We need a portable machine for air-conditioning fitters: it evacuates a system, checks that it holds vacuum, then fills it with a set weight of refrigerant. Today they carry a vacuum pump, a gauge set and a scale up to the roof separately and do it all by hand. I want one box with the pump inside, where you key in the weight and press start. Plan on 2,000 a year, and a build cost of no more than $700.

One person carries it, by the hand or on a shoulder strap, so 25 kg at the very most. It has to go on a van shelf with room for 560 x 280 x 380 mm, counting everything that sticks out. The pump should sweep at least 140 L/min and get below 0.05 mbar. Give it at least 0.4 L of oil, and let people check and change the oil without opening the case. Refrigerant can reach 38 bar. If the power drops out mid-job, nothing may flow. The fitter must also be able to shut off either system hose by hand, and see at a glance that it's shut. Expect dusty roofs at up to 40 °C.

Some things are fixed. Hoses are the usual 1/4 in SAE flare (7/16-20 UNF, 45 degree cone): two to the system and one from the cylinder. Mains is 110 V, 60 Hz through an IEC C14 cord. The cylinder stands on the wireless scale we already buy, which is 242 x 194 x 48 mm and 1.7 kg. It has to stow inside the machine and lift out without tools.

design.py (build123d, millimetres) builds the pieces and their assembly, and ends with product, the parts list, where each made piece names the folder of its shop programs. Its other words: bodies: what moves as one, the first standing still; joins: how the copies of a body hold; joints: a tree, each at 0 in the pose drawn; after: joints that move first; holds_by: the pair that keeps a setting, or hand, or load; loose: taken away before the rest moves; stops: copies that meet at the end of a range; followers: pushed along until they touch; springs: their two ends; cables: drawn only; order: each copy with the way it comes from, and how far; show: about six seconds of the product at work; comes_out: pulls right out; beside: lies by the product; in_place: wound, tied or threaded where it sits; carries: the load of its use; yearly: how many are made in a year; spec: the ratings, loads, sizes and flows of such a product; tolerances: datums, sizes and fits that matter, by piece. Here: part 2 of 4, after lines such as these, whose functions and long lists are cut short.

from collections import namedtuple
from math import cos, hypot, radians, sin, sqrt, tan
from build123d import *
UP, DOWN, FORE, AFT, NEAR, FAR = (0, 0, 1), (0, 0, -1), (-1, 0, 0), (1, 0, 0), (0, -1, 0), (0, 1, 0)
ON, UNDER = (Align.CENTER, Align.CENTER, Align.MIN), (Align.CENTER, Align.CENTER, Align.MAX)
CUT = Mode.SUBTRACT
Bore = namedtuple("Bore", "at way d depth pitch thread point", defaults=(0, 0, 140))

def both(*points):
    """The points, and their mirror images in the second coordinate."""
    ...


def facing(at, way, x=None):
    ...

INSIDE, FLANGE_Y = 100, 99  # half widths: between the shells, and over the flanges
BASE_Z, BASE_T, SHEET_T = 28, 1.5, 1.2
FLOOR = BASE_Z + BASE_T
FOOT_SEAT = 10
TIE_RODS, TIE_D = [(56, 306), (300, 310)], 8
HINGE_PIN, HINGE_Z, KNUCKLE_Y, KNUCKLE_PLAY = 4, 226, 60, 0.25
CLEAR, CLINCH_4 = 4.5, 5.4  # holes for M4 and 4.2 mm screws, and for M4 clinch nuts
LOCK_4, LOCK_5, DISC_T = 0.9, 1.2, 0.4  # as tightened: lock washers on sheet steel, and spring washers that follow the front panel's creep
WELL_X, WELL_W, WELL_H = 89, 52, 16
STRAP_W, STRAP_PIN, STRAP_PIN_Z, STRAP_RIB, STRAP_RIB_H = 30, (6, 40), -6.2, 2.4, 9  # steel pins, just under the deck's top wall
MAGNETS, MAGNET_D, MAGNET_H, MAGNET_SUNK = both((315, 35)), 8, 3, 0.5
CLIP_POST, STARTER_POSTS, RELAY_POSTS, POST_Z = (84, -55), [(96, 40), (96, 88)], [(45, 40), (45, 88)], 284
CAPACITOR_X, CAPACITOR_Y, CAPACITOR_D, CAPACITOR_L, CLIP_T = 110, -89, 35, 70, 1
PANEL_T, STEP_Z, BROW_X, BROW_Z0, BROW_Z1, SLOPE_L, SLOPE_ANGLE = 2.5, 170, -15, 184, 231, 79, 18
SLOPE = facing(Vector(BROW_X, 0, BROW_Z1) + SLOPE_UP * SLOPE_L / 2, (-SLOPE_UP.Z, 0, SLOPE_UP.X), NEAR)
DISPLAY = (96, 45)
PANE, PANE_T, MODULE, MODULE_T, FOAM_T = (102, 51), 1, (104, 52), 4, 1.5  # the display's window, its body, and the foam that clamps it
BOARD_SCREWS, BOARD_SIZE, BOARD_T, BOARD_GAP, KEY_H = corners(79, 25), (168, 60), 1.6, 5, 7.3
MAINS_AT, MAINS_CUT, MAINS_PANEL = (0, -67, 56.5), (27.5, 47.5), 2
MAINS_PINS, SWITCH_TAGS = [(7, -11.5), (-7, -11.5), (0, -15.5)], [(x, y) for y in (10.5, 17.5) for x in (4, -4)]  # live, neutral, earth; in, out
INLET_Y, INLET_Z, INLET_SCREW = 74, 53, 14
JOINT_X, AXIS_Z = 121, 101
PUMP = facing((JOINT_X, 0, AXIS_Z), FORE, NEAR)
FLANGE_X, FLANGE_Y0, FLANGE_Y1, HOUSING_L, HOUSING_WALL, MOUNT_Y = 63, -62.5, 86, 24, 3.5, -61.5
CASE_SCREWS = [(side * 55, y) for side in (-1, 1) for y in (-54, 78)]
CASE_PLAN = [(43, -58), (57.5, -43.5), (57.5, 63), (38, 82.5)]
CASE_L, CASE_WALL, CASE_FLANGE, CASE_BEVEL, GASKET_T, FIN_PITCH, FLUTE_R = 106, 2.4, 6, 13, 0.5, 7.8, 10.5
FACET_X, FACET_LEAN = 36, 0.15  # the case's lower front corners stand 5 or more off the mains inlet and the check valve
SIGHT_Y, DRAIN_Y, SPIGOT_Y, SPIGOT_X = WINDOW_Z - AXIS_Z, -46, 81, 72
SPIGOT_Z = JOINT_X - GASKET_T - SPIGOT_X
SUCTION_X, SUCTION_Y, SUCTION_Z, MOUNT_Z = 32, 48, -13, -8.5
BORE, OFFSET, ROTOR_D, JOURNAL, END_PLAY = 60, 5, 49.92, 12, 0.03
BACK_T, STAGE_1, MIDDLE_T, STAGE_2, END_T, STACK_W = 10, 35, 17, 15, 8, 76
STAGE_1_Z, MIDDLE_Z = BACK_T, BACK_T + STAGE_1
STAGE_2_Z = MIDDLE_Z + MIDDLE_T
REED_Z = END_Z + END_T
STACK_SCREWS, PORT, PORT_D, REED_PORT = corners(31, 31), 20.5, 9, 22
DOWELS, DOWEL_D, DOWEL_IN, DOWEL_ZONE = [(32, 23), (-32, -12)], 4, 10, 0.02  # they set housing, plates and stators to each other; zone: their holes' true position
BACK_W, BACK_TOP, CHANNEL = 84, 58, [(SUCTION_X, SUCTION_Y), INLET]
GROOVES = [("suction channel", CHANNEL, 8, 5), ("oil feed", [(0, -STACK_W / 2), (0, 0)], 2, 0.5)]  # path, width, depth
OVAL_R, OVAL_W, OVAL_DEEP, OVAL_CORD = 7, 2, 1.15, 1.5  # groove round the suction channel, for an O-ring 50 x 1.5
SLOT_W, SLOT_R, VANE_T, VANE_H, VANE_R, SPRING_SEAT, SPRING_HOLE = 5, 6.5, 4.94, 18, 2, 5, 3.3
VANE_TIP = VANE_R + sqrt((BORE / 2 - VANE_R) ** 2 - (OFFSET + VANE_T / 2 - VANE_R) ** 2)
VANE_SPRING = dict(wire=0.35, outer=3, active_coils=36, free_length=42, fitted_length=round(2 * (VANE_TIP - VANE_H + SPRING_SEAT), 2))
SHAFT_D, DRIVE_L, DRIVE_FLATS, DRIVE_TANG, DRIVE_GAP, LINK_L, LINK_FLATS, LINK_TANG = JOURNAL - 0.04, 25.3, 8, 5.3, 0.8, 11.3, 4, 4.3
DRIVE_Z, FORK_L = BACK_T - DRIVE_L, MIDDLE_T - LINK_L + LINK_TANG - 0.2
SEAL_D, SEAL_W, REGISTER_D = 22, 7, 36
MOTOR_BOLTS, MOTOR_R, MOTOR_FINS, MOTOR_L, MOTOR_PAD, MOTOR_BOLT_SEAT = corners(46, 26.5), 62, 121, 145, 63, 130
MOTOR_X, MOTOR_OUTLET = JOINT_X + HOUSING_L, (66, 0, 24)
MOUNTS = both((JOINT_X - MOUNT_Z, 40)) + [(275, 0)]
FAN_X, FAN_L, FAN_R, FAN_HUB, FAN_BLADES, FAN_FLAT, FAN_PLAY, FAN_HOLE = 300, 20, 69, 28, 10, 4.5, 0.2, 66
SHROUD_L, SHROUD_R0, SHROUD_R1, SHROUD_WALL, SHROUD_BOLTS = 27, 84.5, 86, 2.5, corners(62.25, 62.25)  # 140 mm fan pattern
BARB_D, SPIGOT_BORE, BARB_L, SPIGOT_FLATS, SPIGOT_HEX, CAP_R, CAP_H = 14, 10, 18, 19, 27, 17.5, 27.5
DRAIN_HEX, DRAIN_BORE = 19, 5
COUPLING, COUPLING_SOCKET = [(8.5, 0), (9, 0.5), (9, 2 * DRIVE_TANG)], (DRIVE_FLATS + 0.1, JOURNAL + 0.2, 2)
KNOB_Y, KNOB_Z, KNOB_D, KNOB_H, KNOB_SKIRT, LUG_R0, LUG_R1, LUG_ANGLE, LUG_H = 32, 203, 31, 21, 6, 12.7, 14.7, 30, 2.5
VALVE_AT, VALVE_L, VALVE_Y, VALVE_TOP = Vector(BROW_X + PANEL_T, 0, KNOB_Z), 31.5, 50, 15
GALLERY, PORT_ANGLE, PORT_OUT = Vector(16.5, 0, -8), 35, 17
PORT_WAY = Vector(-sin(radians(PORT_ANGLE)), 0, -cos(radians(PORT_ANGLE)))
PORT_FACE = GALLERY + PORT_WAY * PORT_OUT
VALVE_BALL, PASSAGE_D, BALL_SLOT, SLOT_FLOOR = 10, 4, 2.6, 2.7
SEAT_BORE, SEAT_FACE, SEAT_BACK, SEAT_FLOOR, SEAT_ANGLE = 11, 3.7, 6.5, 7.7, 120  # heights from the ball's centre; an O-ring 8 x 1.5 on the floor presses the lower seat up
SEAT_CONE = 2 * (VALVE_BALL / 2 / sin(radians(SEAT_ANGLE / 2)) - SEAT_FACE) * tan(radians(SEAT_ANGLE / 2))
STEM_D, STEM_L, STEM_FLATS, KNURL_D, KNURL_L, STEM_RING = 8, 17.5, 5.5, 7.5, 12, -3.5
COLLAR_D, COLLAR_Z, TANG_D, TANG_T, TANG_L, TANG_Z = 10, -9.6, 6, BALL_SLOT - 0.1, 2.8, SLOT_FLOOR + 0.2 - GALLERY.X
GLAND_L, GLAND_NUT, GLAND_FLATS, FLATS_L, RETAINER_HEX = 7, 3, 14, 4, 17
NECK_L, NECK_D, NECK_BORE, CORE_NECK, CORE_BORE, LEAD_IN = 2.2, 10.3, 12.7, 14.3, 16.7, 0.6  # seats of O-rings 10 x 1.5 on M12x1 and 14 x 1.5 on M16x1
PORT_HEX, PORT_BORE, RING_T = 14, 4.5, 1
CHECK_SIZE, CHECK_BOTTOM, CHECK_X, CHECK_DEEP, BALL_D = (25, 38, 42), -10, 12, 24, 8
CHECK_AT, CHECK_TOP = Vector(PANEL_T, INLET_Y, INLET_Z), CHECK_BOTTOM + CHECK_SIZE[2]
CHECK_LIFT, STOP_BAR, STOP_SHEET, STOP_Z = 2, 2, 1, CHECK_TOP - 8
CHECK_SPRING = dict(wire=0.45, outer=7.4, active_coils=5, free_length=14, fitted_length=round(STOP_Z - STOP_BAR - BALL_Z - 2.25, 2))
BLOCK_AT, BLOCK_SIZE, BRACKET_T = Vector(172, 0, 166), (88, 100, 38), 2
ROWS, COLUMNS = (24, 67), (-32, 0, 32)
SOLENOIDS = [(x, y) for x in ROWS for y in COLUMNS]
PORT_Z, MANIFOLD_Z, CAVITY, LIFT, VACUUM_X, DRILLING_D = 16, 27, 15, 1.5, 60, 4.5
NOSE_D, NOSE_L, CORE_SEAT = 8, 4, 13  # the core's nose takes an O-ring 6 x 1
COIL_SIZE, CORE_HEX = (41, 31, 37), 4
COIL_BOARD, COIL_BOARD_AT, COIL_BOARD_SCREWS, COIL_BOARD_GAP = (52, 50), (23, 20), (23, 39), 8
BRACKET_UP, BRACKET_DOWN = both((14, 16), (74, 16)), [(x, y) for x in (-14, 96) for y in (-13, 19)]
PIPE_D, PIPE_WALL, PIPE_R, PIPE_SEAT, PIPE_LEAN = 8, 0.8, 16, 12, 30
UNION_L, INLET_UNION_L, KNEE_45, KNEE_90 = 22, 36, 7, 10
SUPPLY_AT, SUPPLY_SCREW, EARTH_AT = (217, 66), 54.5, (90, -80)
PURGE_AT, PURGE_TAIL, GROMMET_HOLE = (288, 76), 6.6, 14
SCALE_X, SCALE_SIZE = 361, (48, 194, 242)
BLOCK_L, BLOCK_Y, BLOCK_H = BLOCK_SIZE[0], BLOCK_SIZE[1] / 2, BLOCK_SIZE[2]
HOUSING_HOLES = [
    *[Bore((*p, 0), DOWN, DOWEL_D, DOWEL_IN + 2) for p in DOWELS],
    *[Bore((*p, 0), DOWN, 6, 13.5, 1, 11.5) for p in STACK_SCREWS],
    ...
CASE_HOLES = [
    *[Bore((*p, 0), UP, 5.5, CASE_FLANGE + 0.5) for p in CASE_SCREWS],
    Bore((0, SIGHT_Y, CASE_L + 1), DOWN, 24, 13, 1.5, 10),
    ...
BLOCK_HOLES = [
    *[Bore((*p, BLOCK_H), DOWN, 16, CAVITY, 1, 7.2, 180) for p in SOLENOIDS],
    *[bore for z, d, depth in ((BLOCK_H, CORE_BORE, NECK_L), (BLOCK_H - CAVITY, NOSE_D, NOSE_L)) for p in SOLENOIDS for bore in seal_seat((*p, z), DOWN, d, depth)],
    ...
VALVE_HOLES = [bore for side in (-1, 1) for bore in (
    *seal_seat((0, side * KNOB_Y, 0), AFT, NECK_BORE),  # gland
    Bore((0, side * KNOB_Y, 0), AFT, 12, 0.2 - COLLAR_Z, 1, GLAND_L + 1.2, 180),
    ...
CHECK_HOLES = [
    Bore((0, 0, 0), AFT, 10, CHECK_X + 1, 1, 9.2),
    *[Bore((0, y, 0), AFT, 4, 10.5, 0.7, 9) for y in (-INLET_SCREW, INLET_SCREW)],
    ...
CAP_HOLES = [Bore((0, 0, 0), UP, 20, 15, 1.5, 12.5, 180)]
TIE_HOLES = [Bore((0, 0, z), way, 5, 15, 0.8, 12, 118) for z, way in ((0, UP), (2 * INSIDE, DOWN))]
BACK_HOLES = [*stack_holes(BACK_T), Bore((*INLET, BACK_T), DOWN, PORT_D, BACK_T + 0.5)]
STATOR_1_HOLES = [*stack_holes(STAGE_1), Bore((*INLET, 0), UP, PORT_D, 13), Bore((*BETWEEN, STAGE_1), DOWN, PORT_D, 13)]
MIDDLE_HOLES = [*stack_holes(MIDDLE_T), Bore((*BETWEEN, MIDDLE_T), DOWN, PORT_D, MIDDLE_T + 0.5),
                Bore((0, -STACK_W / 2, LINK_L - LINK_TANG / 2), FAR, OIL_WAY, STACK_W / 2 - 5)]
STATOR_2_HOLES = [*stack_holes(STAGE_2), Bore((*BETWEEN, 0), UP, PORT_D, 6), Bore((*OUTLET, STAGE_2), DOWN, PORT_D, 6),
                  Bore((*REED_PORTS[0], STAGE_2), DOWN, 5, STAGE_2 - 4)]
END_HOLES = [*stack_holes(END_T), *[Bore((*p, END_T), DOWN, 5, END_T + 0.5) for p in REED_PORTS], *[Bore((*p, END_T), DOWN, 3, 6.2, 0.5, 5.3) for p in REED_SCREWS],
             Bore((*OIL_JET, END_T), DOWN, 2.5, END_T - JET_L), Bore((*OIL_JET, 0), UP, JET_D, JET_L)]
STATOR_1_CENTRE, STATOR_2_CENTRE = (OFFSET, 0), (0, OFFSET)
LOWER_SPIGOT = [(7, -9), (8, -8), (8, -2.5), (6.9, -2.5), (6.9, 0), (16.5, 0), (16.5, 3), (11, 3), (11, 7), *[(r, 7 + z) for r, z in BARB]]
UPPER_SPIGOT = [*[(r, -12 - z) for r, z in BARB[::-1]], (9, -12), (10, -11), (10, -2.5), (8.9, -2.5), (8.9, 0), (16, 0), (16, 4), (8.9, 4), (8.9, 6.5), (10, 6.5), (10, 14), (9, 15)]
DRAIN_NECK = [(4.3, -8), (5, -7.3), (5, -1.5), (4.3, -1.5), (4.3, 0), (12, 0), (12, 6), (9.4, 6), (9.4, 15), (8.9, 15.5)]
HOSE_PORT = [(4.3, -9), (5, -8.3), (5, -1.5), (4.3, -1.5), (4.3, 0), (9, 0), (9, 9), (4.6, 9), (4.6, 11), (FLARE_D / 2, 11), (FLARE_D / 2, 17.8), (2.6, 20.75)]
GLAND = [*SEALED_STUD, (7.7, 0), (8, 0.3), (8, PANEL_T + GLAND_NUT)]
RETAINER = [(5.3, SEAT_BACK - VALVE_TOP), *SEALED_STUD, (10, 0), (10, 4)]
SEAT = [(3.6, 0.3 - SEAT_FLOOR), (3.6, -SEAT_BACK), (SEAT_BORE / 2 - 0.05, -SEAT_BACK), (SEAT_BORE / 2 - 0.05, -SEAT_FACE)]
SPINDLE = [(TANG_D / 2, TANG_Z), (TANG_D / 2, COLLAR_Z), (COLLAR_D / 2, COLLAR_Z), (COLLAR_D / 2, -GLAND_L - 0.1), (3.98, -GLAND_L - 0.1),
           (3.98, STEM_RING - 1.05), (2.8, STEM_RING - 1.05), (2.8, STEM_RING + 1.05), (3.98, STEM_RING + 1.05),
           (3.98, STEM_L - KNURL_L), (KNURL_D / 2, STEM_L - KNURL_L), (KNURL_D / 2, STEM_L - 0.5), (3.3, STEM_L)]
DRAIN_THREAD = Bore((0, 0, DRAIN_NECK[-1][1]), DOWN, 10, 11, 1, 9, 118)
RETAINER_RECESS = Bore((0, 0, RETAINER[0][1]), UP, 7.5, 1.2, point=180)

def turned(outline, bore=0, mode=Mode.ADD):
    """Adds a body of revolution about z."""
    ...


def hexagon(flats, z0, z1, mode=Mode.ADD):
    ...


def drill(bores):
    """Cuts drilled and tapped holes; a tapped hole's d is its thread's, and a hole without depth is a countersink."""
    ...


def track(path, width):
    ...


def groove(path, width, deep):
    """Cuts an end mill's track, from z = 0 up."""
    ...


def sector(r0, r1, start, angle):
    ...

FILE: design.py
def make_knob():
    with BuildPart() as knob:
        Cone(KNOB_D / 2, KNOB_D / 2 - 0.2, KNOB_SKIRT, align=ON)
        with PolarLocations(KNOB_D / 2 + 4.5, 12, 15):
            Cone(5, 5.2, KNOB_SKIRT, align=ON, mode=CUT)
        with BuildSketch(Plane.XY.offset(KNOB_SKIRT)):
            RectangleRounded(11.5, KNOB_D - 3, 3)
        extrude(amount=KNOB_H - KNOB_SKIRT, taper=1.5)
        fillet(knob.faces().sort_by(Axis.Z)[-1].edges(), 1.5)
        with Locations((0, 0, KNOB_SKIRT)):  # grip ribs
            with GridLocations(10.4, 4.5, 2, 5):
                Cone(1.1, 0.8, KNOB_H - KNOB_SKIRT - 2, align=ON)
        with BuildSketch(Plane.XY.offset(KNOB_H)):
            RectangleRounded(4, KNOB_D - 11, 1)
        extrude(amount=-0.5, mode=CUT)
        Cone(LUG_R0, LUG_R0 - 0.2, GLAND_NUT + 0.3, align=ON, mode=CUT)
        with Locations(*both((0, 8.6, GLAND_NUT))):
            Cone(3.2, 2.9, KNOB_H - GLAND_NUT - 2.8, align=ON, mode=CUT)
        with BuildSketch():  # socket for the stem's flats and knurl
            Circle(KNURL_D / 2 + 0.09)
            Rectangle(STEM_FLATS + 0.18, 2 * STEM_D, mode=Mode.INTERSECT)
        extrude(amount=15, taper=0.52, mode=CUT)
        Cone(2.7, 2.5, KNOB_H - 2.8, align=ON, mode=CUT)
        with BuildSketch():
            add(sector(LUG_R0, LUG_R1, 90 - LUG_ANGLE / 2, LUG_ANGLE))  # stop lug
        extrude(amount=-LUG_H)
    return knob.part


def cap_moulding():
    with BuildPart() as cap:
        Cone(CAP_R, CAP_R - 0.5, CAP_H, align=ON)
        fillet(cap.edges().sort_by(Axis.Z)[-1], 2.5)
        with PolarLocations(CAP_R - 0.5, 8):
            Cone(2, 1.7, CAP_H - 3.5, align=ON)
        Cone(CAP_R - 2.2, CAP_R - 2.5, CAP_H - 3, align=ON, mode=CUT)
        Cone(12, 12.3, CAP_H - 2.5, align=ON)
        Cone(9.25, 9, CAP_H - 3, align=ON, mode=CUT)
        turned([(10.9, 0), (10.55, 0.6), (10.55, 2.6)], mode=CUT)  # it squeezes an O-ring 17.5 x 2 on the spigot
        with Locations((0, 0, CAP_H)):
            turned([(12.5, -0.7), (12.5, 0)], 22, CUT)
            with PolarLocations(5.5, 6):
                Cylinder(1.6, 3, align=UNDER, mode=CUT)
    return cap.part


def make_filler_cap():
    with BuildPart() as cap:
        add(cap_moulding())
        drill(CAP_HOLES)
    return cap.part


def fan_blade(section):
    """A twisted blade along x; section gives its outline from its half width as seen along the shaft."""
    with BuildPart() as blade:
        for x, w in ((FAN_HUB - 2, 6), (FAN_R + 4, 16)):
            with BuildSketch(Plane.YZ.offset(x)):
                Polygon(*section(w), align=None)
        loft(ruled=True)
    return blade.part


def under_blade():
    return fan_blade(lambda w: [(-w, 0), (w + 0.6, 0), (w, FAN_L - 1.5), (-w, 1.5)])


def make_fan():
    with BuildPart() as blade:
        add(under_blade())
        Cone(FAN_HUB + 0.1, FAN_HUB + 0.5, FAN_L, align=ON, mode=Mode.INTERSECT)  # draft under the blade
        add(fan_blade(lambda w: [(-w, 0), (w, FAN_L - 3), (w, FAN_L), (-w, 3)]))
        Cylinder(FAN_R, 3 * FAN_L, mode=Mode.INTERSECT)
    with BuildPart() as fan:
        Cone(FAN_HUB, FAN_HUB - 0.3, FAN_L, align=ON)
        with PolarLocations(0, FAN_BLADES):
            add(blade.part)
        Cone(FAN_HUB - 2.5, FAN_HUB - 2.9, FAN_L - 2.5, align=ON, mode=CUT)
        Cone(8.4, 8.7, FAN_L, align=ON)
        with BuildSketch():
            Circle(JOURNAL / 2 + 0.22)
            split(bisect_by=Plane.YZ.offset(FAN_FLAT + 0.22), keep=Keep.BOTTOM)
        extrude(amount=FAN_L, taper=0.55, mode=CUT)
    return fan.part


def make_shroud():
    foot = SHROUD_BOLTS[0][1]
    with BuildPart() as shroud:
        turned([(SHROUD_R0, 0), (SHROUD_R1, SHROUD_L - 2.5), (SHROUD_R1 + 2, SHROUD_L - 2.5), (SHROUD_R1 + 2, SHROUD_L)])
        with BuildSketch(Plane.XY.offset(SHROUD_L)):
            with PolarLocations(SHROUD_R1, 3, 0, 180, endpoint=True):
                Rectangle(8, 2.6)
        extrude(amount=-SHROUD_L, taper=0.8)
        with BuildSketch(Plane.YZ):
            Polygon((foot, 0), (foot - 0.5, SHROUD_L), (-100, SHROUD_L), (-100, 0), align=None)
        extrude(amount=100, both=True, mode=CUT)
        with Locations(*SHROUD_BOLTS):
            Cone(4.2, 4.6, SHROUD_L, align=ON)
            Cone(1.8, 1.55, SHROUD_L - 2.5, align=ON, mode=CUT)
        Cone(SHROUD_R0 - SHROUD_WALL, SHROUD_R1 - SHROUD_WALL, SHROUD_L, align=ON, mode=CUT)
    return shroud.part


# Pump

def pump_flange():
    with BuildSketch() as flange:
        with Locations((0, (FLANGE_Y0 + FLANGE_Y1) / 2)):
            RectangleRounded(2 * FLANGE_X, FLANGE_Y1 - FLANGE_Y0, 4)
    return flange.sketch


def case_plan(inset):
    with BuildSketch() as plan:
        Polygon(*CASE_PLAN, *[(-x, y) for x, y in CASE_PLAN[::-1]], align=None)
        if inset:
            offset(amount=-inset, kind=Kind.INTERSECTION)
        fillet(plan.vertices(), 18 - inset)
    return plan.sketch


def corner_facets(inset=0):
    for side in (-1, 1):
        split(bisect_by=Plane((side * FACET_X, 0, CASE_L), z_dir=(side, -FACET_LEAN, 1)).offset(-inset), keep=Keep.BOTTOM)


def case_body(inset):
    with BuildPart() as body:
        add(case_plan(inset))
        extrude(amount=CASE_L - inset, taper=1)
        chamfer(body.faces().sort_by(Axis.Z)[-1].edges(), CASE_BEVEL - 0.6 * inset)
        corner_facets(inset)
        with Locations(*CASE_SCREWS[1::2]):  # flutes in the shoulders, for the upper screws
            Cone(FLUTE_R + inset, FLUTE_R + inset + CASE_L * tan(radians(1)), CASE_L, align=ON, mode=CUT)
    return body.part


def case_fins(numbers):
    with BuildSketch() as fins:
        with Locations(*[(0, 31 - FIN_PITCH * i) for i in numbers]):
            Rectangle(2 * FLANGE_X - 4, 4.8)
    extrude(fins.sketch, CASE_L - CASE_BEVEL, UP, taper=0.7)


def case_casting(stock=0):
    with BuildPart() as pad:  # metal for the spigot's thread
        with BuildSketch(Plane.XY.offset(CASE_L)):
            with Locations((0, SPIGOT_Y - 3)):
                Rectangle(34, 7)
        extrude(amount=SPIGOT_Z - 17 - CASE_L, taper=1)
        add(case_body(1), mode=Mode.INTERSECT)
    with BuildPart() as case:
        case_fins(range(6, 10))
        corner_facets()
        case_fins(range(6))
        add(case_body(0))
        with BuildSketch():
            add(pump_flange())
        extrude(amount=CASE_FLANGE, taper=2)
        with Locations((0, SIGHT_Y, CASE_L + 1)):
            Cone(17, 16, 2, align=UNDER)
        with Locations((0, DRAIN_Y, CASE_L + 1)):
            Cone(10, 9.6, CASE_BEVEL + 1, align=UNDER)
        add(case_body(CASE_WALL), mode=CUT)
        with Locations((0, SIGHT_Y, CASE_L - 6)):  # metal for the threads
            Cone(15, 16, 4, align=ON)
        with Locations((0, DRAIN_Y, CASE_L - 6)):
            Cone(8, 9, 4, align=ON)
        add(pad.part)
        if stock:
            extrude(case.faces().sort_by(Axis.Z)[0], stock)
    return case.part


def make_oil_case():
    with BuildPart() as case:
        add(case_casting())
        drill(CASE_HOLES)
    return case.part

def housing_slides():
    """The pins that core the suction duct from above, and the mounts' holes from below."""
    return {"+Y": facing((SUCTION_X, SUCTION_Y - 3, SUCTION_Z), FAR) * make_round([(3.2, 0), (3.7, 28.5), (4.7, 29.5), (5.9, 100)]),
            "-Y": Part() + [facing((y, MOUNT_Y + 13, MOUNT_Z), NEAR) * Cone(1.6, 3.2, 60, align=ON) for _, y in MOUNTS[:2]]}


def housing_casting(stock=0):
    """With stock: as cast, with metal on both faces and in both seats."""
    length, middle, wall, side = HOUSING_L + stock, (0, (FLANGE_Y0 + FLANGE_Y1) / 2), HOUSING_WALL, FLANGE_X - 5
    with BuildPart() as housing:
        with BuildSketch():
            add(pump_flange())
        extrude(amount=-7, taper=1)
        with BuildSketch():
            with Locations(middle):
                Rectangle(2 * side, FLANGE_Y1 - FLANGE_Y0)
            with Locations(*[(0, FLANGE_Y0 + 2.4 + (FLANGE_Y1 - FLANGE_Y0 - 4.8) * i / 18) for i in range(19)]):
                Rectangle(2 * FLANGE_X - 1, 4)
        extrude(amount=-length, taper=1)
        with BuildSketch(Plane.XY.offset(-length)):
            with Locations(middle):
                RectangleRounded(2 * (side - wall), FLANGE_Y1 - FLANGE_Y0 - 2 * wall, 4)
        extrude(amount=length - 4.5, taper=2, mode=CUT)
        for spots, r, height in ((STACK_SCREWS, 5.5, 17), (CASE_SCREWS + DOWELS, 4.8, 16), (MOTOR_BOLTS, 5, length), ([(0, 0)], REGISTER_D / 2 + 3.5, length)):
            with Locations(*[(*p, -1) for p in spots]):
                Cone(r, r + 0.6, height - 1, align=UNDER)
        with BuildSketch(Plane.XY.offset(-10)):  # the hub is cored from behind
            Circle(REGISTER_D / 2 - 1)
            Circle(SEAL_D / 2 + 2.8, mode=CUT)
        extrude(amount=5, taper=4, mode=CUT)
        with BuildSketch(Plane.XY.offset(-1)):  # suction duct
            with Locations((SUCTION_X, (FLANGE_Y1 + SUCTION_Y - 9) / 2)):
                Rectangle(15, FLANGE_Y1 - SUCTION_Y + 7)
            with Locations((SUCTION_X, FLANGE_Y1 - 8)):
                Rectangle(19, 14)
        extrude(amount=-21, taper=1.5)
        with BuildSketch(Plane.XY.offset(-1)):  # seats of the mounts
            with Locations(*[(y, FLANGE_Y0 + 10) for _, y in MOUNTS[:2]]):
                Rectangle(12, 18)
        extrude(amount=-13.5, taper=1.5)
        with BuildSketch():
            with Locations((SUCTION_X, BACK_TOP + 8)):
                RectangleRounded(9, 16, 3)
        extrude(amount=-5, taper=4, mode=CUT)
        with Locations(*MOTOR_BOLTS):
            Cone(2.3, 2.8, 7, align=UNDER, mode=CUT)
        if stock:
            extrude(housing.faces().sort_by(Axis.Z)[-1], stock)
            for b in HOUSING_HOLES:  # cored leads for the drills
                if b.way in (UP, DOWN):
                    with Locations(facing(b.at, b.way)):
                        turned([((b.d - b.pitch) / 2 - 0.25, -stock), ((b.d - b.pitch) / 2 - 0.7, 10 if b.pitch else 7)], mode=CUT)
            turned([(REGISTER_D / 2 - 0.4, -length), (REGISTER_D / 2 - 1, -9.5), (8, -9.5), (8, 0.4 - SEAL_W), (SEAL_D / 2 - 0.8, 0.4 - SEAL_W), (SEAL_D / 2 - 0.4, stock)], mode=CUT)
            add(list(housing_slides().values()), mode=CUT)
    return housing.part


HOUSING_SEATS = [(REGISTER_D / 2, -HOUSING_L), (REGISTER_D / 2, -9.5), (8, -9.5), (8, -SEAL_W - 0.3), (SEAL_D / 2, -SEAL_W - 0.3), (SEAL_D / 2, 0)]


def make_centre_housing():
    with BuildPart() as housing:
        add(housing_casting())
        turned(HOUSING_SEATS, mode=CUT)
        drill(HOUSING_HOLES)
    return housing.part


def stack_plate(t, holes, d=JOURNAL, centre=(0, 0), width=STACK_W, top=STACK_W / 2):
    with BuildPart() as plate:
        with BuildSketch():
            with Locations((0, (top - STACK_W / 2) / 2)):
                Rectangle(width, top + STACK_W / 2)
            with Locations(centre):
                Circle(d / 2, mode=CUT)
        extrude(amount=t)
        drill(holes)
    return plate.part

def make_back_plate():
    with BuildPart() as plate:
        add(stack_plate(BACK_T, BACK_HOLES, width=BACK_W, top=BACK_TOP))
        for _, path, width, deep in GROOVES:
            groove(path, width, deep)
        with BuildSketch():
            add(track(CHANNEL, 2 * OVAL_R + OVAL_W))
            add(track(CHANNEL, 2 * OVAL_R - OVAL_W), mode=CUT)
        extrude(amount=OVAL_DEEP, mode=CUT)
    return plate.part


def make_first_stator():
    return stack_plate(STAGE_1, STATOR_1_HOLES, BORE, STATOR_1_CENTRE)


def make_middle_plate():
    return stack_plate(MIDDLE_T, MIDDLE_HOLES)


def make_second_stator():
    return stack_plate(STAGE_2, STATOR_2_HOLES, BORE, STATOR_2_CENTRE)


def make_end_plate():
    return stack_plate(END_T, END_HOLES)


def rotor_outline(stage, rear, front, lead=0.8):
    r, z0, z1 = SHAFT_D / 2, END_PLAY, stage - END_PLAY
    return [(r - 0.8, -rear), (r, lead - rear), (r, z0), (ROTOR_D / 2, z0), (ROTOR_D / 2, z1), (r, z1), (r, stage + front - 0.8), (r - 0.8, stage + front)]


ROTOR_1, ROTOR_2 = rotor_outline(STAGE_1, DRIVE_L, LINK_L), rotor_outline(STAGE_2, FORK_L, END_T, LINK_TANG)  # the fork tapers clear of the bearing


def rotor(outline, stage):
    with BuildPart() as body:
        turned(outline)
        with PolarLocations(SLOT_R, 2):
            Box(ROTOR_D / 2, SLOT_W, stage, align=(Align.MIN, Align.CENTER, Align.MIN), mode=CUT)
        with Locations((0, 0, stage / 2)):
            Cylinder(SPRING_HOLE / 2, ROTOR_D, rotation=(0, 90, 0), mode=CUT)
    return body.part


def flats(width, z0, z1, angle=0):
    with Locations(*[Rot(0, 0, angle) * Pos(p) for p in both((0, width / 2 + 5, z0))]):
        Box(30, 10, z1 - z0, align=ON, mode=CUT)


def make_first_rotor():
    with BuildPart() as body:
        add(rotor(ROTOR_1, STAGE_1))
        flats(DRIVE_FLATS, -DRIVE_L, DRIVE_TANG - DRIVE_L)
        flats(LINK_FLATS, STAGE_1 + LINK_L - LINK_TANG, STAGE_1 + LINK_L)
    return body.part


def make_second_rotor():
    with BuildPart() as body:
        add(rotor(ROTOR_2, STAGE_2))
        with Locations((0, 0, -FORK_L)):
            Box(LINK_FLATS + 0.1, 2 * JOURNAL, LINK_TANG, align=ON, mode=CUT)
    return body.part


def vane(stage):
    with BuildPart() as body:
        Box(stage - 2 * END_PLAY, VANE_T, VANE_H, align=UNDER)
        fillet(body.edges().filter_by(Axis.X).group_by(Axis.Z)[-1], VANE_R)
        drill([Bore((0, 0, -VANE_H), UP, SPRING_HOLE, SPRING_SEAT, point=180)])
    return body.part


def make_long_vane():
    return vane(STAGE_1)


def make_short_vane():
    return vane(STAGE_2)


def ring(outer, inner, length):
    with BuildPart() as body:
        turned([(outer / 2, 0), (outer / 2, length)], inner)
    return body.part


def make_coupling():
    with BuildPart() as coupling:
        turned(COUPLING)
        with BuildSketch():
            RectangleRounded(*COUPLING_SOCKET)
        extrude(amount=COUPLING[-1][1], mode=CUT)
    return coupling.part


def make_vane_spring():
    return ring(VANE_SPRING["outer"], VANE_SPRING["outer"] - 2 * VANE_SPRING["wire"], VANE_SPRING["fitted_length"])


def make_check_spring():
    return ring(CHECK_SPRING["outer"], CHECK_SPRING["outer"] - 2 * CHECK_SPRING["wire"], CHECK_SPRING["fitted_length"])


# Turned pieces

def from_hexagon(outline, bar, bore):
    with BuildPart() as piece:
        turned(outline, bore)
        hexagon(bar, outline[0][1], outline[-1][1], Mode.INTERSECT)
    return piece.part


def make_lower_spigot():
    with BuildPart() as spigot:
        turned(LOWER_SPIGOT, SPIGOT_BORE)
        flats(SPIGOT_FLATS, 3, 7)
    return spigot.part


def make_upper_spigot():
    return from_hexagon(UPPER_SPIGOT, SPIGOT_HEX, SPIGOT_BORE)


def make_drain_neck():
    with BuildPart() as neck:
        add(from_hexagon(DRAIN_NECK, DRAIN_HEX, DRAIN_BORE))
        drill([DRAIN_THREAD])
    return neck.part


def make_hose_port():
    return from_hexagon(HOSE_PORT, PORT_HEX, PORT_BORE)


def make_gland():  # it seats on the block, and a nut of its own holds it in the panel
    with BuildPart() as gland:
        turned(GLAND, STEM_D)
        turned([(STEM_D / 2 + 0.4, -GLAND_L), (STEM_D / 2, 0.7 - GLAND_L)], mode=CUT)  # lead-in for the stem's O-ring
        flats(GLAND_FLATS, GLAND[-1][1] - FLATS_L, GLAND[-1][1])
    return gland.part


def make_spindle():
    with BuildPart() as spindle:
        turned(SPINDLE)
        flats(STEM_FLATS, STEM_L - KNURL_L, STEM_L)
        flats(TANG_T, TANG_Z, TANG_Z + TANG_L, 90)  # upright when shut, so that the ball floats on to its seat
    return spindle.part


def make_seat():
    with BuildPart() as seat:
        turned(SEAT, PASSAGE_D)
        drill([Bore((0, 0, -SEAT_FACE), DOWN, SEAT_CONE, 0, point=SEAT_ANGLE)])
    return seat.part


def make_retainer():
    with BuildPart() as retainer:
        add(from_hexagon(RETAINER, RETAINER_HEX, 0))
        drill([RETAINER_RECESS])
    return retainer.part


def make_tie_rod():
    with BuildPart() as rod:
        Cylinder(TIE_D / 2, 2 * INSIDE, align=ON)
        drill(TIE_HOLES)
    return rod.part


def make_hinge_pin():
    return ring(HINGE_PIN, 0, 2 * FLANGE_Y - 2)


# Valve bodies and pipes

def valve_section():
    along = Vector(-PORT_WAY.Z, 0, PORT_WAY.X)
    front, heel = PORT_FACE - along * PORT_FACE.X / along.X, PORT_FACE + along * 8
    return [(0, VALVE_TOP), (0, front.Z), (heel.X, heel.Z), (VALVE_L, heel.Z), (VALVE_L, VALVE_TOP)]


def make_hand_valve_block():
    with BuildPart() as block:
        with BuildSketch(Plane.XZ):
            Polygon(*valve_section(), align=None)
        extrude(amount=VALVE_Y, both=True)
        drill(VALVE_HOLES)
    return block.part


def make_check_body():
    with BuildPart() as body:
        with Locations((0, 0, CHECK_BOTTOM)):
            Box(*CHECK_SIZE, align=(Align.MIN, Align.CENTER, Align.MIN))
        drill(CHECK_HOLES)
    return body.part


def make_solenoid_block():
    with BuildPart() as block:
        Box(*BLOCK_SIZE, align=(Align.MIN, Align.CENTER, Align.MIN))
        drill(BLOCK_HOLES)
    return block.part


VALVE_UNIONS = [facing(VALVE_AT + (VALVE_L, y, 0), AFT) for y in (-KNOB_Y, KNOB_Y)]
CHECK_UNION, PUMP_UNION = Pos(CHECK_AT + (CHECK_X, 0, CHECK_TOP)), Pos(JOINT_X - SUCTION_Z, -SUCTION_X, AXIS_Z + FLANGE_Y1)
ELBOWS = [facing(BLOCK_AT + (0, y, PORT_Z), FORE, (0, sin(radians(PIPE_LEAN)), cos(radians(PIPE_LEAN)))) for y in COLUMNS]
REAR_ELBOW = facing(BLOCK_AT + (BLOCK_L, COLUMNS[0], PORT_Z), AFT, UP)
LEGS, REAR_LEG = [e * Pos(0, 0, KNEE_45) * Rot(0, 45, 0) for e in ELBOWS], REAR_ELBOW * Pos(0, 0, KNEE_90) * Rot(0, 90, 0)


def out(place, length):
    return (place * Pos(0, 0, length)).position


HIGH_PIPE, LOW_PIPE = ([out(union, PIPE_SEAT), out(union, 66), out(leg, 50), out(leg, PIPE_SEAT)] for union, leg in zip(VALVE_UNIONS, LEGS))
SUPPLY_PIPE = [out(CHECK_UNION, PIPE_SEAT), out(CHECK_UNION, 58), out(LEGS[2], 66), out(LEGS[2], PIPE_SEAT)]
PUMP_PIPE = [out(PUMP_UNION, PIPE_SEAT + INLET_UNION_L - UNION_L), out(PUMP_UNION, 60), Vector(168, -55, out(PUMP_UNION, 60).Z),
             Vector(out(REAR_LEG, 0).X, -55, out(PUMP_UNION, 60).Z), out(REAR_LEG, 31), out(REAR_LEG, PIPE_SEAT)]
PURGE = facing(BLOCK_AT + (BLOCK_L + 2, COLUMNS[2], PORT_Z), AFT, FAR)
TAIL = (PURGE * Pos(6, 0, PURGE_TAIL)).position
PURGE_HOSE = [TAIL, Vector(TAIL.X, PURGE_AT[1], TAIL.Z), Vector(*PURGE_AT, 110), Vector(*PURGE_AT, BASE_Z - 10)]
OIL_TUBE = [Vector(x, 0, z) for x, z in ((SPIGOT_X, 190.5), (SPIGOT_X, 218), (WELL_X, 272), (WELL_X, 299))]


def pipe(points, d=PIPE_D, wall=PIPE_WALL, r=PIPE_R):
    """A bent tube that starts at its origin."""
    with BuildPart() as tube:
        with BuildLine():
            FilletPolyline(*[p - points[0] for p in points], radius=r)
        with BuildSketch(Plane((0, 0, 0), z_dir=points[1] - points[0])):
            Circle(d / 2)
            Circle(d / 2 - wall, mode=CUT)
        sweep()
    return tube.part


def make_high_pipe():
    return pipe(HIGH_PIPE)


def make_low_pipe():
    return pipe(LOW_PIPE)


def make_supply_pipe():
    return pipe(SUPPLY_PIPE)


def make_pump_pipe():
    return pipe(PUMP_PIPE)


# Boards

def board(size, holes):
    with BuildPart() as bare:
        with BuildSketch():
            RectangleRounded(*size, 1)
            with Locations(*holes):
                Circle(1.6, mode=CUT)
        extrude(amount=BOARD_T)
    return bare.part


COIL_BOARD_HOLES = [(x - COIL_BOARD_AT[0], PORT_Z - COIL_BOARD_AT[1]) for x in COIL_BOARD_SCREWS]


def make_controller():
    return board(BOARD_SIZE, BOARD_SCREWS)


def make_coil_board():
    return board(COIL_BOARD, COIL_BOARD_HOLES)


# Bought parts

def make_screw(d, length, head, high, tapping=False):
    """Pan head with a cross recess."""
    with BuildPart() as screw:
        shank = [(0.1 * d, -length), (d / 2, 0.8 * d - length)] if tapping else [(0.38 * d, -length), (d / 2, 0.12 * d - length)]
        turned([*shank, (d / 2, 0), (head / 2, 0), (head / 2, 0.5 * high), (0.31 * head, high)])
        with Locations((0, 0, high)):
            Box(0.5 * head, 0.2 * d, high, mode=CUT)
            Box(0.2 * d, 0.5 * head, high, mode=CUT)
    return screw.part


def make_washer_screw(length):
    """M5, with a captive washer."""
    with BuildPart() as screw:
        turned([(7.5, 0), (7.5, 1.2)])
        with Locations((0, 0, 1.2)):
            add(make_screw(5, length, 9.5, 3.7))
    return screw.part


def make_socket_screw(d, length, head, key, sunk=0):
    with BuildPart() as screw:
        top = 0 if sunk else d
        turned([(0.4 * d, -length), (d / 2, 0.1 * d - length), (d / 2, -sunk), (head / 2, 0), *([] if sunk else [(head / 2, d)])])
        hexagon(key, top - 0.5 * d, top, CUT)
    return screw.part


def make_nut(d, across, high, collar=0):
    with BuildPart() as nut:
        hexagon(across, 0, high)
        turned([(across / 2, 0), (0.58 * across, 0.05 * across), (0.58 * across, high - 0.05 * across), (across / 2, high)], d, Mode.INTERSECT)
        if collar:
            turned([(0.47 * across, high), (0.4 * across, high + collar)], d)
    return nut.part


def make_round(outline, bore=0):
    with BuildPart() as part:
        turned(outline, bore)
    return part.part


def make_grommet():
    with BuildPart() as grommet:
        with Locations((0, 0, -1), (0, 0, BASE_T + 1)):
            Cylinder(GROMMET_HOLE / 2 + 2, 2)
        fillet(grommet.edges(), 0.8)
        Cylinder(GROMMET_HOLE / 2, BASE_T, align=ON)
        Hole(5)
    return grommet.part

def make_dowel(length, d=DOWEL_D):
    r = d / 2
    return make_round([(r - 0.4, 0), (r, 0.4), (r, length - 0.4), (r - 0.4, length)])


def make_suction_seal():
    path = track(CHANNEL, 2 * OVAL_R).wire()
    with BuildPart() as seal:
        with BuildSketch(Plane(path @ 0, z_dir=path % 0)):
            Circle(OVAL_CORD / 2)
        sweep(path=path)
    return seal.part


def make_valve_ball():
    with BuildPart() as ball:
        Sphere(VALVE_BALL / 2)
        drill([Bore(-Vector(way) * VALVE_BALL / 2, way, PASSAGE_D, VALVE_BALL / 2 + 0.8) for way in (UP, AFT)])
        with Locations((0, 0, SLOT_FLOOR)):
            Box(BALL_SLOT, VALVE_BALL, VALVE_BALL, align=ON, mode=CUT)
    return ball.part


def make_relief_valve():
    with BuildPart() as valve:
        turned([(4, -6), (4, 0), (6, 0), (6, 21), (5, 22)])
        hexagon(14, 0, 6)
        drill([Bore((0, 0, -6), UP, 3, 10), Bore((0, 0, 22), DOWN, 4, 8)])
    return valve.part


def make_rivet_nut():
    with BuildPart() as nut:
        turned([(3.45, -12), (3.45, 0), (5, 0), (5, 1)], 5)
        turned([(2.6, -6.5), (2.6, 1)], mode=CUT)
    return nut.part


def make_foot():
    with BuildPart() as foot:
        turned([(11, -BASE_Z), (12.5, 1.5 - BASE_Z), (14, 0)], 5.3)
        turned([(6, -BASE_Z), (6, -FOOT_SEAT)], mode=CUT)
    return foot.part


def make_plug(d, length, key, collar=0):
    with BuildPart() as plug:
        turned([(d / 2, -length), (d / 2, 0), *([(collar / 2, 0), (collar / 2, 3)] if collar else [])])
        hexagon(key, -2 if collar else -4, 3, CUT)
    return plug.part


def make_sight_glass():
    with BuildPart() as glass:
        turned([(12, -7), (12, 0), (14.5, 0), (14.5, 2)])
        hexagon(27, 2, 6)
        turned([(9, -7), (9, 2)], mode=CUT)
    return glass.part


def union_nut(z):
    with Locations((0, 0, z - UNION_L)):
        hexagon(14, 9, 17)
        turned([(7, 17), (5.5, UNION_L)])
        turned([(PIPE_D / 2, PIPE_SEAT), (PIPE_D / 2, UNION_L)], mode=CUT)


def make_union(length, across):
    with BuildPart() as union:
        turned([(6, -8), (6, length - 12)])
        hexagon(across, 0, (length - 10) / 2)
        union_nut(length)
        Cylinder(3, 3 * length, mode=CUT)
    return union.part


def make_elbow(knee, angle):
    with BuildPart() as leg:
        Cylinder(5.9, 10, align=ON)
        hexagon(14, 2, 7)
        union_nut(UNION_L)
    with BuildPart() as elbow:
        turned([(6, -8), (6, knee + 3)])
        with Locations(Pos(0, 0, knee) * Rot(0, angle, 0)):
            add(leg.part)
            Cylinder(2.9, UNION_L, align=ON, mode=CUT)
        turned([(3, -8), (3, knee + 1)], mode=CUT)
    return elbow.part


def make_purge_elbow():
    with BuildPart() as elbow:
        Box(11, 11, 12.1, align=ON)
        fillet(elbow.faces().sort_by(Axis.X)[0].edges().sort_by(Axis.Z)[-1], 4.95)
        chamfer(elbow.edges().filter_by(Axis.Z), 1.1)
        turned([(4.3, -8), (4.9, -7.4), (5.12, 0)])
        with Locations(facing((0, 0, PURGE_TAIL), AFT)):
            turned([(3, 0), (3, 8.9), *[p for i in range(4) for p in ((3.5, 8.9 + 3.4 * i), (2.9, 12.3 + 3.4 * i))]])
            Cylinder(2, 23, align=ON, mode=CUT)
        turned([(2, -8), (2, PURGE_TAIL + 2.1)], mode=CUT)
    return elbow.part


def make_cable_tie():
    with BuildPart() as tie:
        with BuildSketch():
            RectangleRounded(9.6, 11.5, 1.6)
            with Locations((0, 6.5)):
                Rectangle(5, 3)
            RectangleRounded(7.6, 9.5, 0.6, mode=CUT)
        extrude(amount=1.8, both=True)
    return tie.part


def make_sensor(d, neck, length):
    with BuildPart() as sensor:
        turned([(5, -8), (5, neck), (d / 2, neck), (d / 2, length - 1), (d / 2 - 1, length)])
        hexagon(17, 0, neck)
        turned([(1.5, -8), (1.5, 2)], mode=CUT)
    return sensor.part

def make_solenoid_core():
    """A cartridge: the port enters by the nose, and leaves over the seat through the holes of the cage."""
    top, nose, ring = CORE_HEX + COIL_SIZE[2] + 7, NOSE_D / 2 - 0.03, -CAVITY - NOSE_L / 2
    with BuildPart() as core:
        turned([(nose, ring - 1.7), (nose, ring - 0.7), (3.2, ring - 0.7), (3.2, ring + 0.7), (nose, ring + 0.7), (nose, 0.3 - CAVITY), (6, 0.3 - CAVITY), (6, -6.5),
                (8, -6.5), (8, -NECK_L), (CORE_NECK / 2, -NECK_L), (CORE_NECK / 2, 0), (6, 0), (6, top - 1), (5, top)])
        hexagon(21, 0, CORE_HEX)
        turned([(5, -CORE_SEAT - 0.5), (5, -8), (4.1, -8), (4.1, 20 + LIFT)], mode=CUT)
        turned([(3.2, -CORE_SEAT - 0.5), (2.6, -CORE_SEAT)])
        turned([(PASSAGE_D / 2, -CAVITY - NOSE_L), (PASSAGE_D / 2, 0)], mode=CUT)
        with Locations(*[Pos(0, 0, 2 - CORE_SEAT) * Rot(90, a, 0) for a in (0, 90)]):
            Cylinder(PASSAGE_D / 2 + 0.1, 13, mode=CUT)
    return core.part


def make_coil():
    with BuildPart() as coil:
        with BuildSketch():
            RectangleRounded(*COIL_SIZE[:2], 3)
            Circle(6.1, mode=CUT)
        extrude(amount=COIL_SIZE[2])
        with Locations(*both((COIL_SIZE[0] / 2, 5, COIL_SIZE[2] - 4))):
            Box(12, 4.8, 0.8)
    return coil.part


def make_motor():
    """z runs rearward from the flange."""
    with BuildPart() as motor:
        turned([(REGISTER_D / 2 - 0.02, -2), (REGISTER_D / 2 - 0.02, 0), (57, 0), (57, 4), (54, 4), (54, MOTOR_FINS), (56, MOTOR_FINS), (56, MOTOR_L - 8), (54, MOTOR_L - 3), (46, MOTOR_L)], JOURNAL + 0.1)
        with BuildSketch(Plane.XY.offset(3)):
            with Locations(*[Rot(0, 0, a) * Pos(MOTOR_R - 5, 0) for a in range(0, 360, 12) if abs(a - 90) > 20]):
                RectangleRounded(10, 3.5, 1.2)
        extrude(amount=MOTOR_FINS - 3)
        with Locations(*[(0, MOTOR_PAD - 8, BLOCK_AT.X + x - MOTOR_X) for x, _ in BRACKET_DOWN[::2]]):
            Box(50, 16, 12)
        with Locations(facing((0, MOUNT_Y, MOUNTS[2][0] - MOTOR_X), FAR)):
            Cylinder(8, 12, align=ON)
        with Locations(*[(*p, MOTOR_FINS) for p in MOTOR_BOLTS]):
            Cylinder(6.5, MOTOR_BOLT_SEAT - MOTOR_FINS, align=ON)
        with Locations(MOTOR_OUTLET):  # lead outlet
            Box(14, 16, 24, align=(Align.MAX, Align.CENTER, Align.CENTER))
        drill(MOTOR_HOLES)
    return motor.part


MOTOR_HOLES = [*[Bore((*p, MOTOR_L), DOWN, d, depth, point=180) for p in MOTOR_BOLTS for d, depth in ((5.5, MOTOR_L), (11, MOTOR_L - MOTOR_BOLT_SEAT))],
               *[Bore((y, MOTOR_PAD, BLOCK_AT.X + x - MOTOR_X), NEAR, 5, 12, 0.8, 10) for x, y in BRACKET_DOWN],
               Bore((0, MOUNT_Y, MOUNTS[2][0] - MOTOR_X), FAR, 5, 15, 0.8, 13.5)]


def make_motor_shaft():
    with BuildPart() as shaft:
        tang, fan, r = DRIVE_GAP - DRIVE_Z - HOUSING_L, FAN_X - MOTOR_X, JOURNAL / 2
        clip = fan + FAN_L + FAN_PLAY
        turned([(r, tang), (r, clip), (4.5, clip), (4.5, clip + 1.15), (r, clip + 1.15), (r, clip + 3.5)])
        flats(DRIVE_FLATS, tang, tang + DRIVE_TANG, 90)
        with Locations((FAN_FLAT, 0, fan)):
            Box(5, JOURNAL, FAN_L + 5, align=(Align.MIN, Align.CENTER, Align.MIN), mode=CUT)
    return shaft.part


def make_e_clip():
    with BuildPart() as clip:
        turned([(9.25, 0), (9.25, 1.1)], 9)
        Box(10, 7.6, 3, align=(Align.MIN, Align.CENTER, Align.CENTER), mode=CUT)
    return clip.part


def make_guard():
    with BuildPart() as guard:
        with BuildSketch():
            with PolarLocations(0, 2, 45, 180):
                Rectangle(2 * hypot(*SHROUD_BOLTS[0]), 2.5)
            with Locations(*SHROUD_BOLTS):
                Circle(4.5)
                Circle(CLEAR / 2, mode=CUT)
        extrude(amount=2)
        for r in range(12, FAN_R, 8):
            with Locations((0, 0, 2.6)):
                Torus(r, 0.9)
    return guard.part


def make_mains_inlet():
    """IEC 60320 C14, with fuse drawer and switch."""
    with BuildPart() as inlet:
        with BuildSketch():
            RectangleRounded(MAINS_CUT[0] + 3.5, MAINS_CUT[1] + 4, 2)
        extrude(amount=3)
        with BuildSketch():
            RectangleRounded(MAINS_CUT[0] - 0.4, MAINS_CUT[1] - 0.4, 2.3)
        extrude(amount=-24)
        with BuildSketch(Plane.XY.offset(3)):
            with Locations((0, -13.5)):
                Polygon((-12.3, 8.3), (-12.3, -3.3), (-7.3, -8.3), (7.3, -8.3), (12.3, -3.3), (12.3, 8.3), align=None)
        extrude(amount=-16.5, mode=CUT)
        with Locations(*[(*p, -14) for p in MAINS_PINS]):
            Box(2, 4, 15.5, align=ON)
        with Locations(*[(*p, -24) for p in MAINS_PINS + SWITCH_TAGS]):
            Box(0.8, 4.8, 16)
        with Locations((0, 14, 3)):
            Box(19.2, 13, 18, mode=CUT)
        with BuildSketch(Plane.XZ):  # snaps
            for side in (-1, 1):
                x = MAINS_CUT[0] / 2
                Polygon(*[(side * (x - 0.5), -MAINS_PANEL - 0.1), (side * (x + 1), -MAINS_PANEL - 0.1), (side * (x - 0.5), -MAINS_PANEL - 7)][::-side], align=None)
        extrude(amount=4, both=True)
        with BuildSketch(Plane.XY.offset(3)):
            with Locations((0, 0.8)):
                Rectangle(24, 8)
                Rectangle(23, 7, mode=CUT)
        extrude(amount=-1.5, mode=CUT)
    return inlet.part


def make_rocker():
    with BuildPart() as rocker:
        with BuildSketch(Plane.XZ):
            Polygon((-8.8, 3.2), (-8.2, -3), (8.2, -3), (8.8, 3.2), (0, 1.8), align=None)
        extrude(amount=6.3, both=True)
    return rocker.part


def make_potted_unit(size, screw, hole):
    """A sealed case with a lug at each end."""
    with BuildPart() as unit:
        Box(2 * screw - 12, *size, align=ON)
        with BuildSketch():
            SlotCenterToCenter(2 * screw, 10)
            with GridLocations(2 * screw, 1, 2, 1):
                Circle(hole / 2, mode=CUT)
        extrude(amount=2.5)
    return unit.part


def make_capacitor():
    with BuildPart() as can:
        turned([(CAPACITOR_D / 2 - 1, 0), (CAPACITOR_D / 2, 1), (CAPACITOR_D / 2, CAPACITOR_L)])
        with Locations(*both((0, 8, CAPACITOR_L))):
            Box(6.3, 0.8, 7, align=ON)
    return can.part


def make_capacitor_clip():
    r = CAPACITOR_D / 2 + CLIP_T
    with BuildPart() as clip:
        with BuildSketch():
            Circle(r)
            with Locations((0, r)):
                Rectangle(CAPACITOR_X - CLIP_POST[0] + 6, 2 * CLIP_T, align=Align.MAX)
            Circle(CAPACITOR_D / 2, mode=CUT)
        extrude(amount=10, both=True)
        drill([Bore((CLIP_POST[0] - CAPACITOR_X, r, 0), NEAR, CLEAR, 3, point=180)])
    return clip.part


def make_display():
    with BuildPart() as display:
        Box(*MODULE, MODULE_T, align=ON)
        Box(DISPLAY[0] - 1, DISPLAY[1] - 1, BOARD_GAP + PANEL_T - PANE_T - 0.5, align=ON)
    return display.part


def make_earth_tag():
    with BuildPart() as tag:
        with BuildSketch():
            Circle(4)
            Rectangle(9, 3.3, align=(Align.MIN, Align.CENTER))
            Circle(2.15, mode=CUT)
        extrude(amount=0.75)
        with Locations(facing((7, 0, 2.15), AFT)):
            Cylinder(2.1, 10, align=ON)
    return tag.part


def make_scale():
    t, w, h = SCALE_SIZE
    with BuildPart() as scale:
        with BuildSketch(Plane.YZ.offset(2 - t / 2)):
            with Locations((0, h / 2)):
                RectangleRounded(w, h, 18)
        extrude(amount=t - 2)
        fillet(scale.faces().filter_by(Axis.X).edges(), 6)
        with BuildSketch(Plane.YZ):  # the gap between platform and base
            with Locations((0, h / 2)):
                Rectangle(w, h)
                RectangleRounded(w - 3, h - 3, 16.5, mode=CUT)
        extrude(amount=1, mode=CUT)
        with BuildSketch(Plane.YZ.offset(-t / 2)):  # ribbed mat
            with Locations((0, h / 2)):
                with GridLocations(1, 12, 1, 16):
                    Rectangle(w - 16, 9)
        extrude(amount=2)
    return scale.part


def across(x, z, y):
    """Places on both sides of the machine, facing outward."""
    return [facing((x, side * y, z), (0, side, 0)) for side in (-1, 1)]


VALVES = [facing(VALVE_AT + (0, y, 0), FORE, UP) for y in (-KNOB_Y, KNOB_Y)]
SHUT = Rot(0, 0, -90)  # the knobs lie crosswise
PORTS = [facing(VALVE_AT + PORT_FACE + (0, y, 0), PORT_WAY, FAR) for y in (-KNOB_Y, KNOB_Y)] + [facing(CHECK_AT, FORE, UP)]
BALL_STOP = Pos(CHECK_AT + (CHECK_X, 0, STOP_Z))
CORES = [Pos(BLOCK_AT + (*p, BLOCK_H)) for p in SOLENOIDS]
BALLS = [Pos(VALVE_AT + (GALLERY.X, y, 0)) for y in (-KNOB_Y, KNOB_Y)]
STAGES = [PUMP * Pos(0, 0, STAGE_1_Z) * Rot(0, 0, 90), PUMP * Pos(0, 0, STAGE_2_Z) * Rot(0, 0, 180)]
REED = PUMP * Pos(0, -REED_PORT, REED_Z) * Rot(0, 0, 90)
VANES = [[place * facing((side * VANE_TIP, 0, stage / 2), (side, 0, 0), UP) for side in (1, -1)] for place, stage in zip(STAGES, (STAGE_1, STAGE_2))]
CASE, MOTOR, MAINS = PUMP * Pos(0, 0, GASKET_T), facing((MOTOR_X, 0, AXIS_Z), AFT, FAR), facing(MAINS_AT, FORE, NEAR)
DRAIN = CASE * Pos(0, DRAIN_Y, CASE_L + 1)
EARTH_TAGS = [Pos(*EARTH_AT, FLOOR + z) * Rot(0, 0, a) for z, a in ((0, 180), (4.85, 120))]  # the inlet's first, under a nut of its own
CONTROLLER = SLOPE * Pos(0, 0, -PANEL_T - BOARD_GAP) * Rot(0, 180, 0)
CAPACITOR_Z = POST_Z - CLIP_T - CAPACITOR_D / 2
CAPACITOR = facing((CAPACITOR_X, CAPACITOR_Y, CAPACITOR_Z), FAR, AFT)
STARTER, RELAY = (facing((Vector(*a, POST_Z) + (*b, POST_Z)) / 2, DOWN, NEAR) for a, b in (STARTER_POSTS, RELAY_POSTS))
COILS = [place * Pos(0, 0, CORE_HEX) * Rot(0, 0, 180 * (i < 3)) for i, place in enumerate(CORES)]
COIL_BOARDS = [facing(BLOCK_AT + (x, side * (BLOCK_Y + COIL_BOARD_GAP), COIL_BOARD_AT[1]), (0, side, 0), (-side, 0, 0))
               for side, x in ((-1, COIL_BOARD_AT[0]), (1, sum(COIL_BOARD_SCREWS) - COIL_BOARD_AT[0]))]

if __name__ == "__main__":
    m3x6, m3x16, m4x10, m5x12 = make_screw(3, 6, 5.6, 2.4), make_screw(3, 16, 5.6, 2.4), make_screw(4, 10, 8, 3.1), make_screw(5, 12, 9.5, 3.7)
    m4x8, lock_4, lock_5, disc_washer = make_screw(4, 8, 8, 3.1), ring(7.6, 4.1, LOCK_4), ring(9.2, 5.1, LOCK_5), ring(8, 4.2, DISC_T)
    m4x6, m5x16, long_tapping = make_screw(4, 6, 8, 3.1), make_screw(5, 16, 9.5, 3.7), make_screw(4.2, 16, 8, 3.5, True)
    case_screw, motor_bolt, stack_screw = make_socket_screw(5, 16, 8.5, 4), make_socket_screw(5, 140, 8.5, 4), make_socket_screw(6, 95, 10, 5)
    board_screw, earth_tag, cable_tie = make_socket_screw(3, 16, 6.72, 2, 1.86), make_earth_tag(), make_cable_tie()
    m3_nut, m4_nut, m5_nut, coil_nut, rivet_nut = make_nut(3, 5.5, 2.4, 1.6), make_nut(4, 7, 3.2), make_nut(5, 8, 4.7, 1.5), make_nut(12, 17, 4), make_rivet_nut()
    clinch_4, clinch_5 = (make_round([(shank, -0.9), (shank, 0), (body, 0), (body, 2)], d) for d, shank, body in ((4, 2.7, 3.95), (5, 3.2, 4.35)))
    mount_stud, mount_rubber = make_round([(2.5, -12), (2.5, 0), (7.7, 0), (7.7, 1.5)]), ring(16, 0, AXIS_Z + MOUNT_Y - FLOOR - 3)
    foot, core, coil, plunger = make_foot(), make_solenoid_core(), make_coil(), ring(8, 0, CORE_SEAT + 20)
    union, elbow, plug, sensor = make_union(UNION_L, 17), make_elbow(KNEE_45, 45), make_plug(8, 8, 4), make_sensor(27, 5, 24)
    spindle, seat, gland, knob, port, stem_seal = make_spindle(), make_seat(), make_gland(), make_knob(), make_hose_port(), Torus(3.5, 0.75)
    long_vane, short_vane, vane_spring, tie_rod, coil_board = make_long_vane(), make_short_vane(), make_vane_spring(), make_tie_rod(), make_coil_board()
    board_spacer, coil_spacer, magnet, copper_ring = make_nut(3, 5.5, BOARD_GAP), ring(6, 3.2, COIL_BOARD_GAP), ring(MAGNET_D, 0, MAGNET_H), ring(14, 10, RING_T)
    valve_ball, retainer, gland_nut, relief_valve = make_valve_ball(), make_retainer(), make_nut(16, 21, GLAND_NUT), make_relief_valve()
    gland_seal, seat_seal, core_seal, nose_seal = Torus(5.75, 0.75), Torus(4.75, 0.75), Torus(7.75, 0.75), Torus(3.5, 0.5)
    rear_dowel, front_dowel, shell_screw, tie_screw = make_dowel(30), make_dowel(50), make_washer_screw(20), make_washer_screw(16)
    strap_pin = make_dowel(STRAP_PIN[1], STRAP_PIN[0])
    board_posts = [facing(BLOCK_AT + (x, side * BLOCK_Y, PORT_Z), (0, side, 0)) for side in (-1, 1) for x in COIL_BOARD_SCREWS]
    block_seats, inlet_seats = [facing(BLOCK_AT + (*p, -BRACKET_T), DOWN) for p in BRACKET_UP], [facing((0, INLET_Y + y, INLET_Z), FORE) for y in (-INLET_SCREW, INLET_SCREW)]
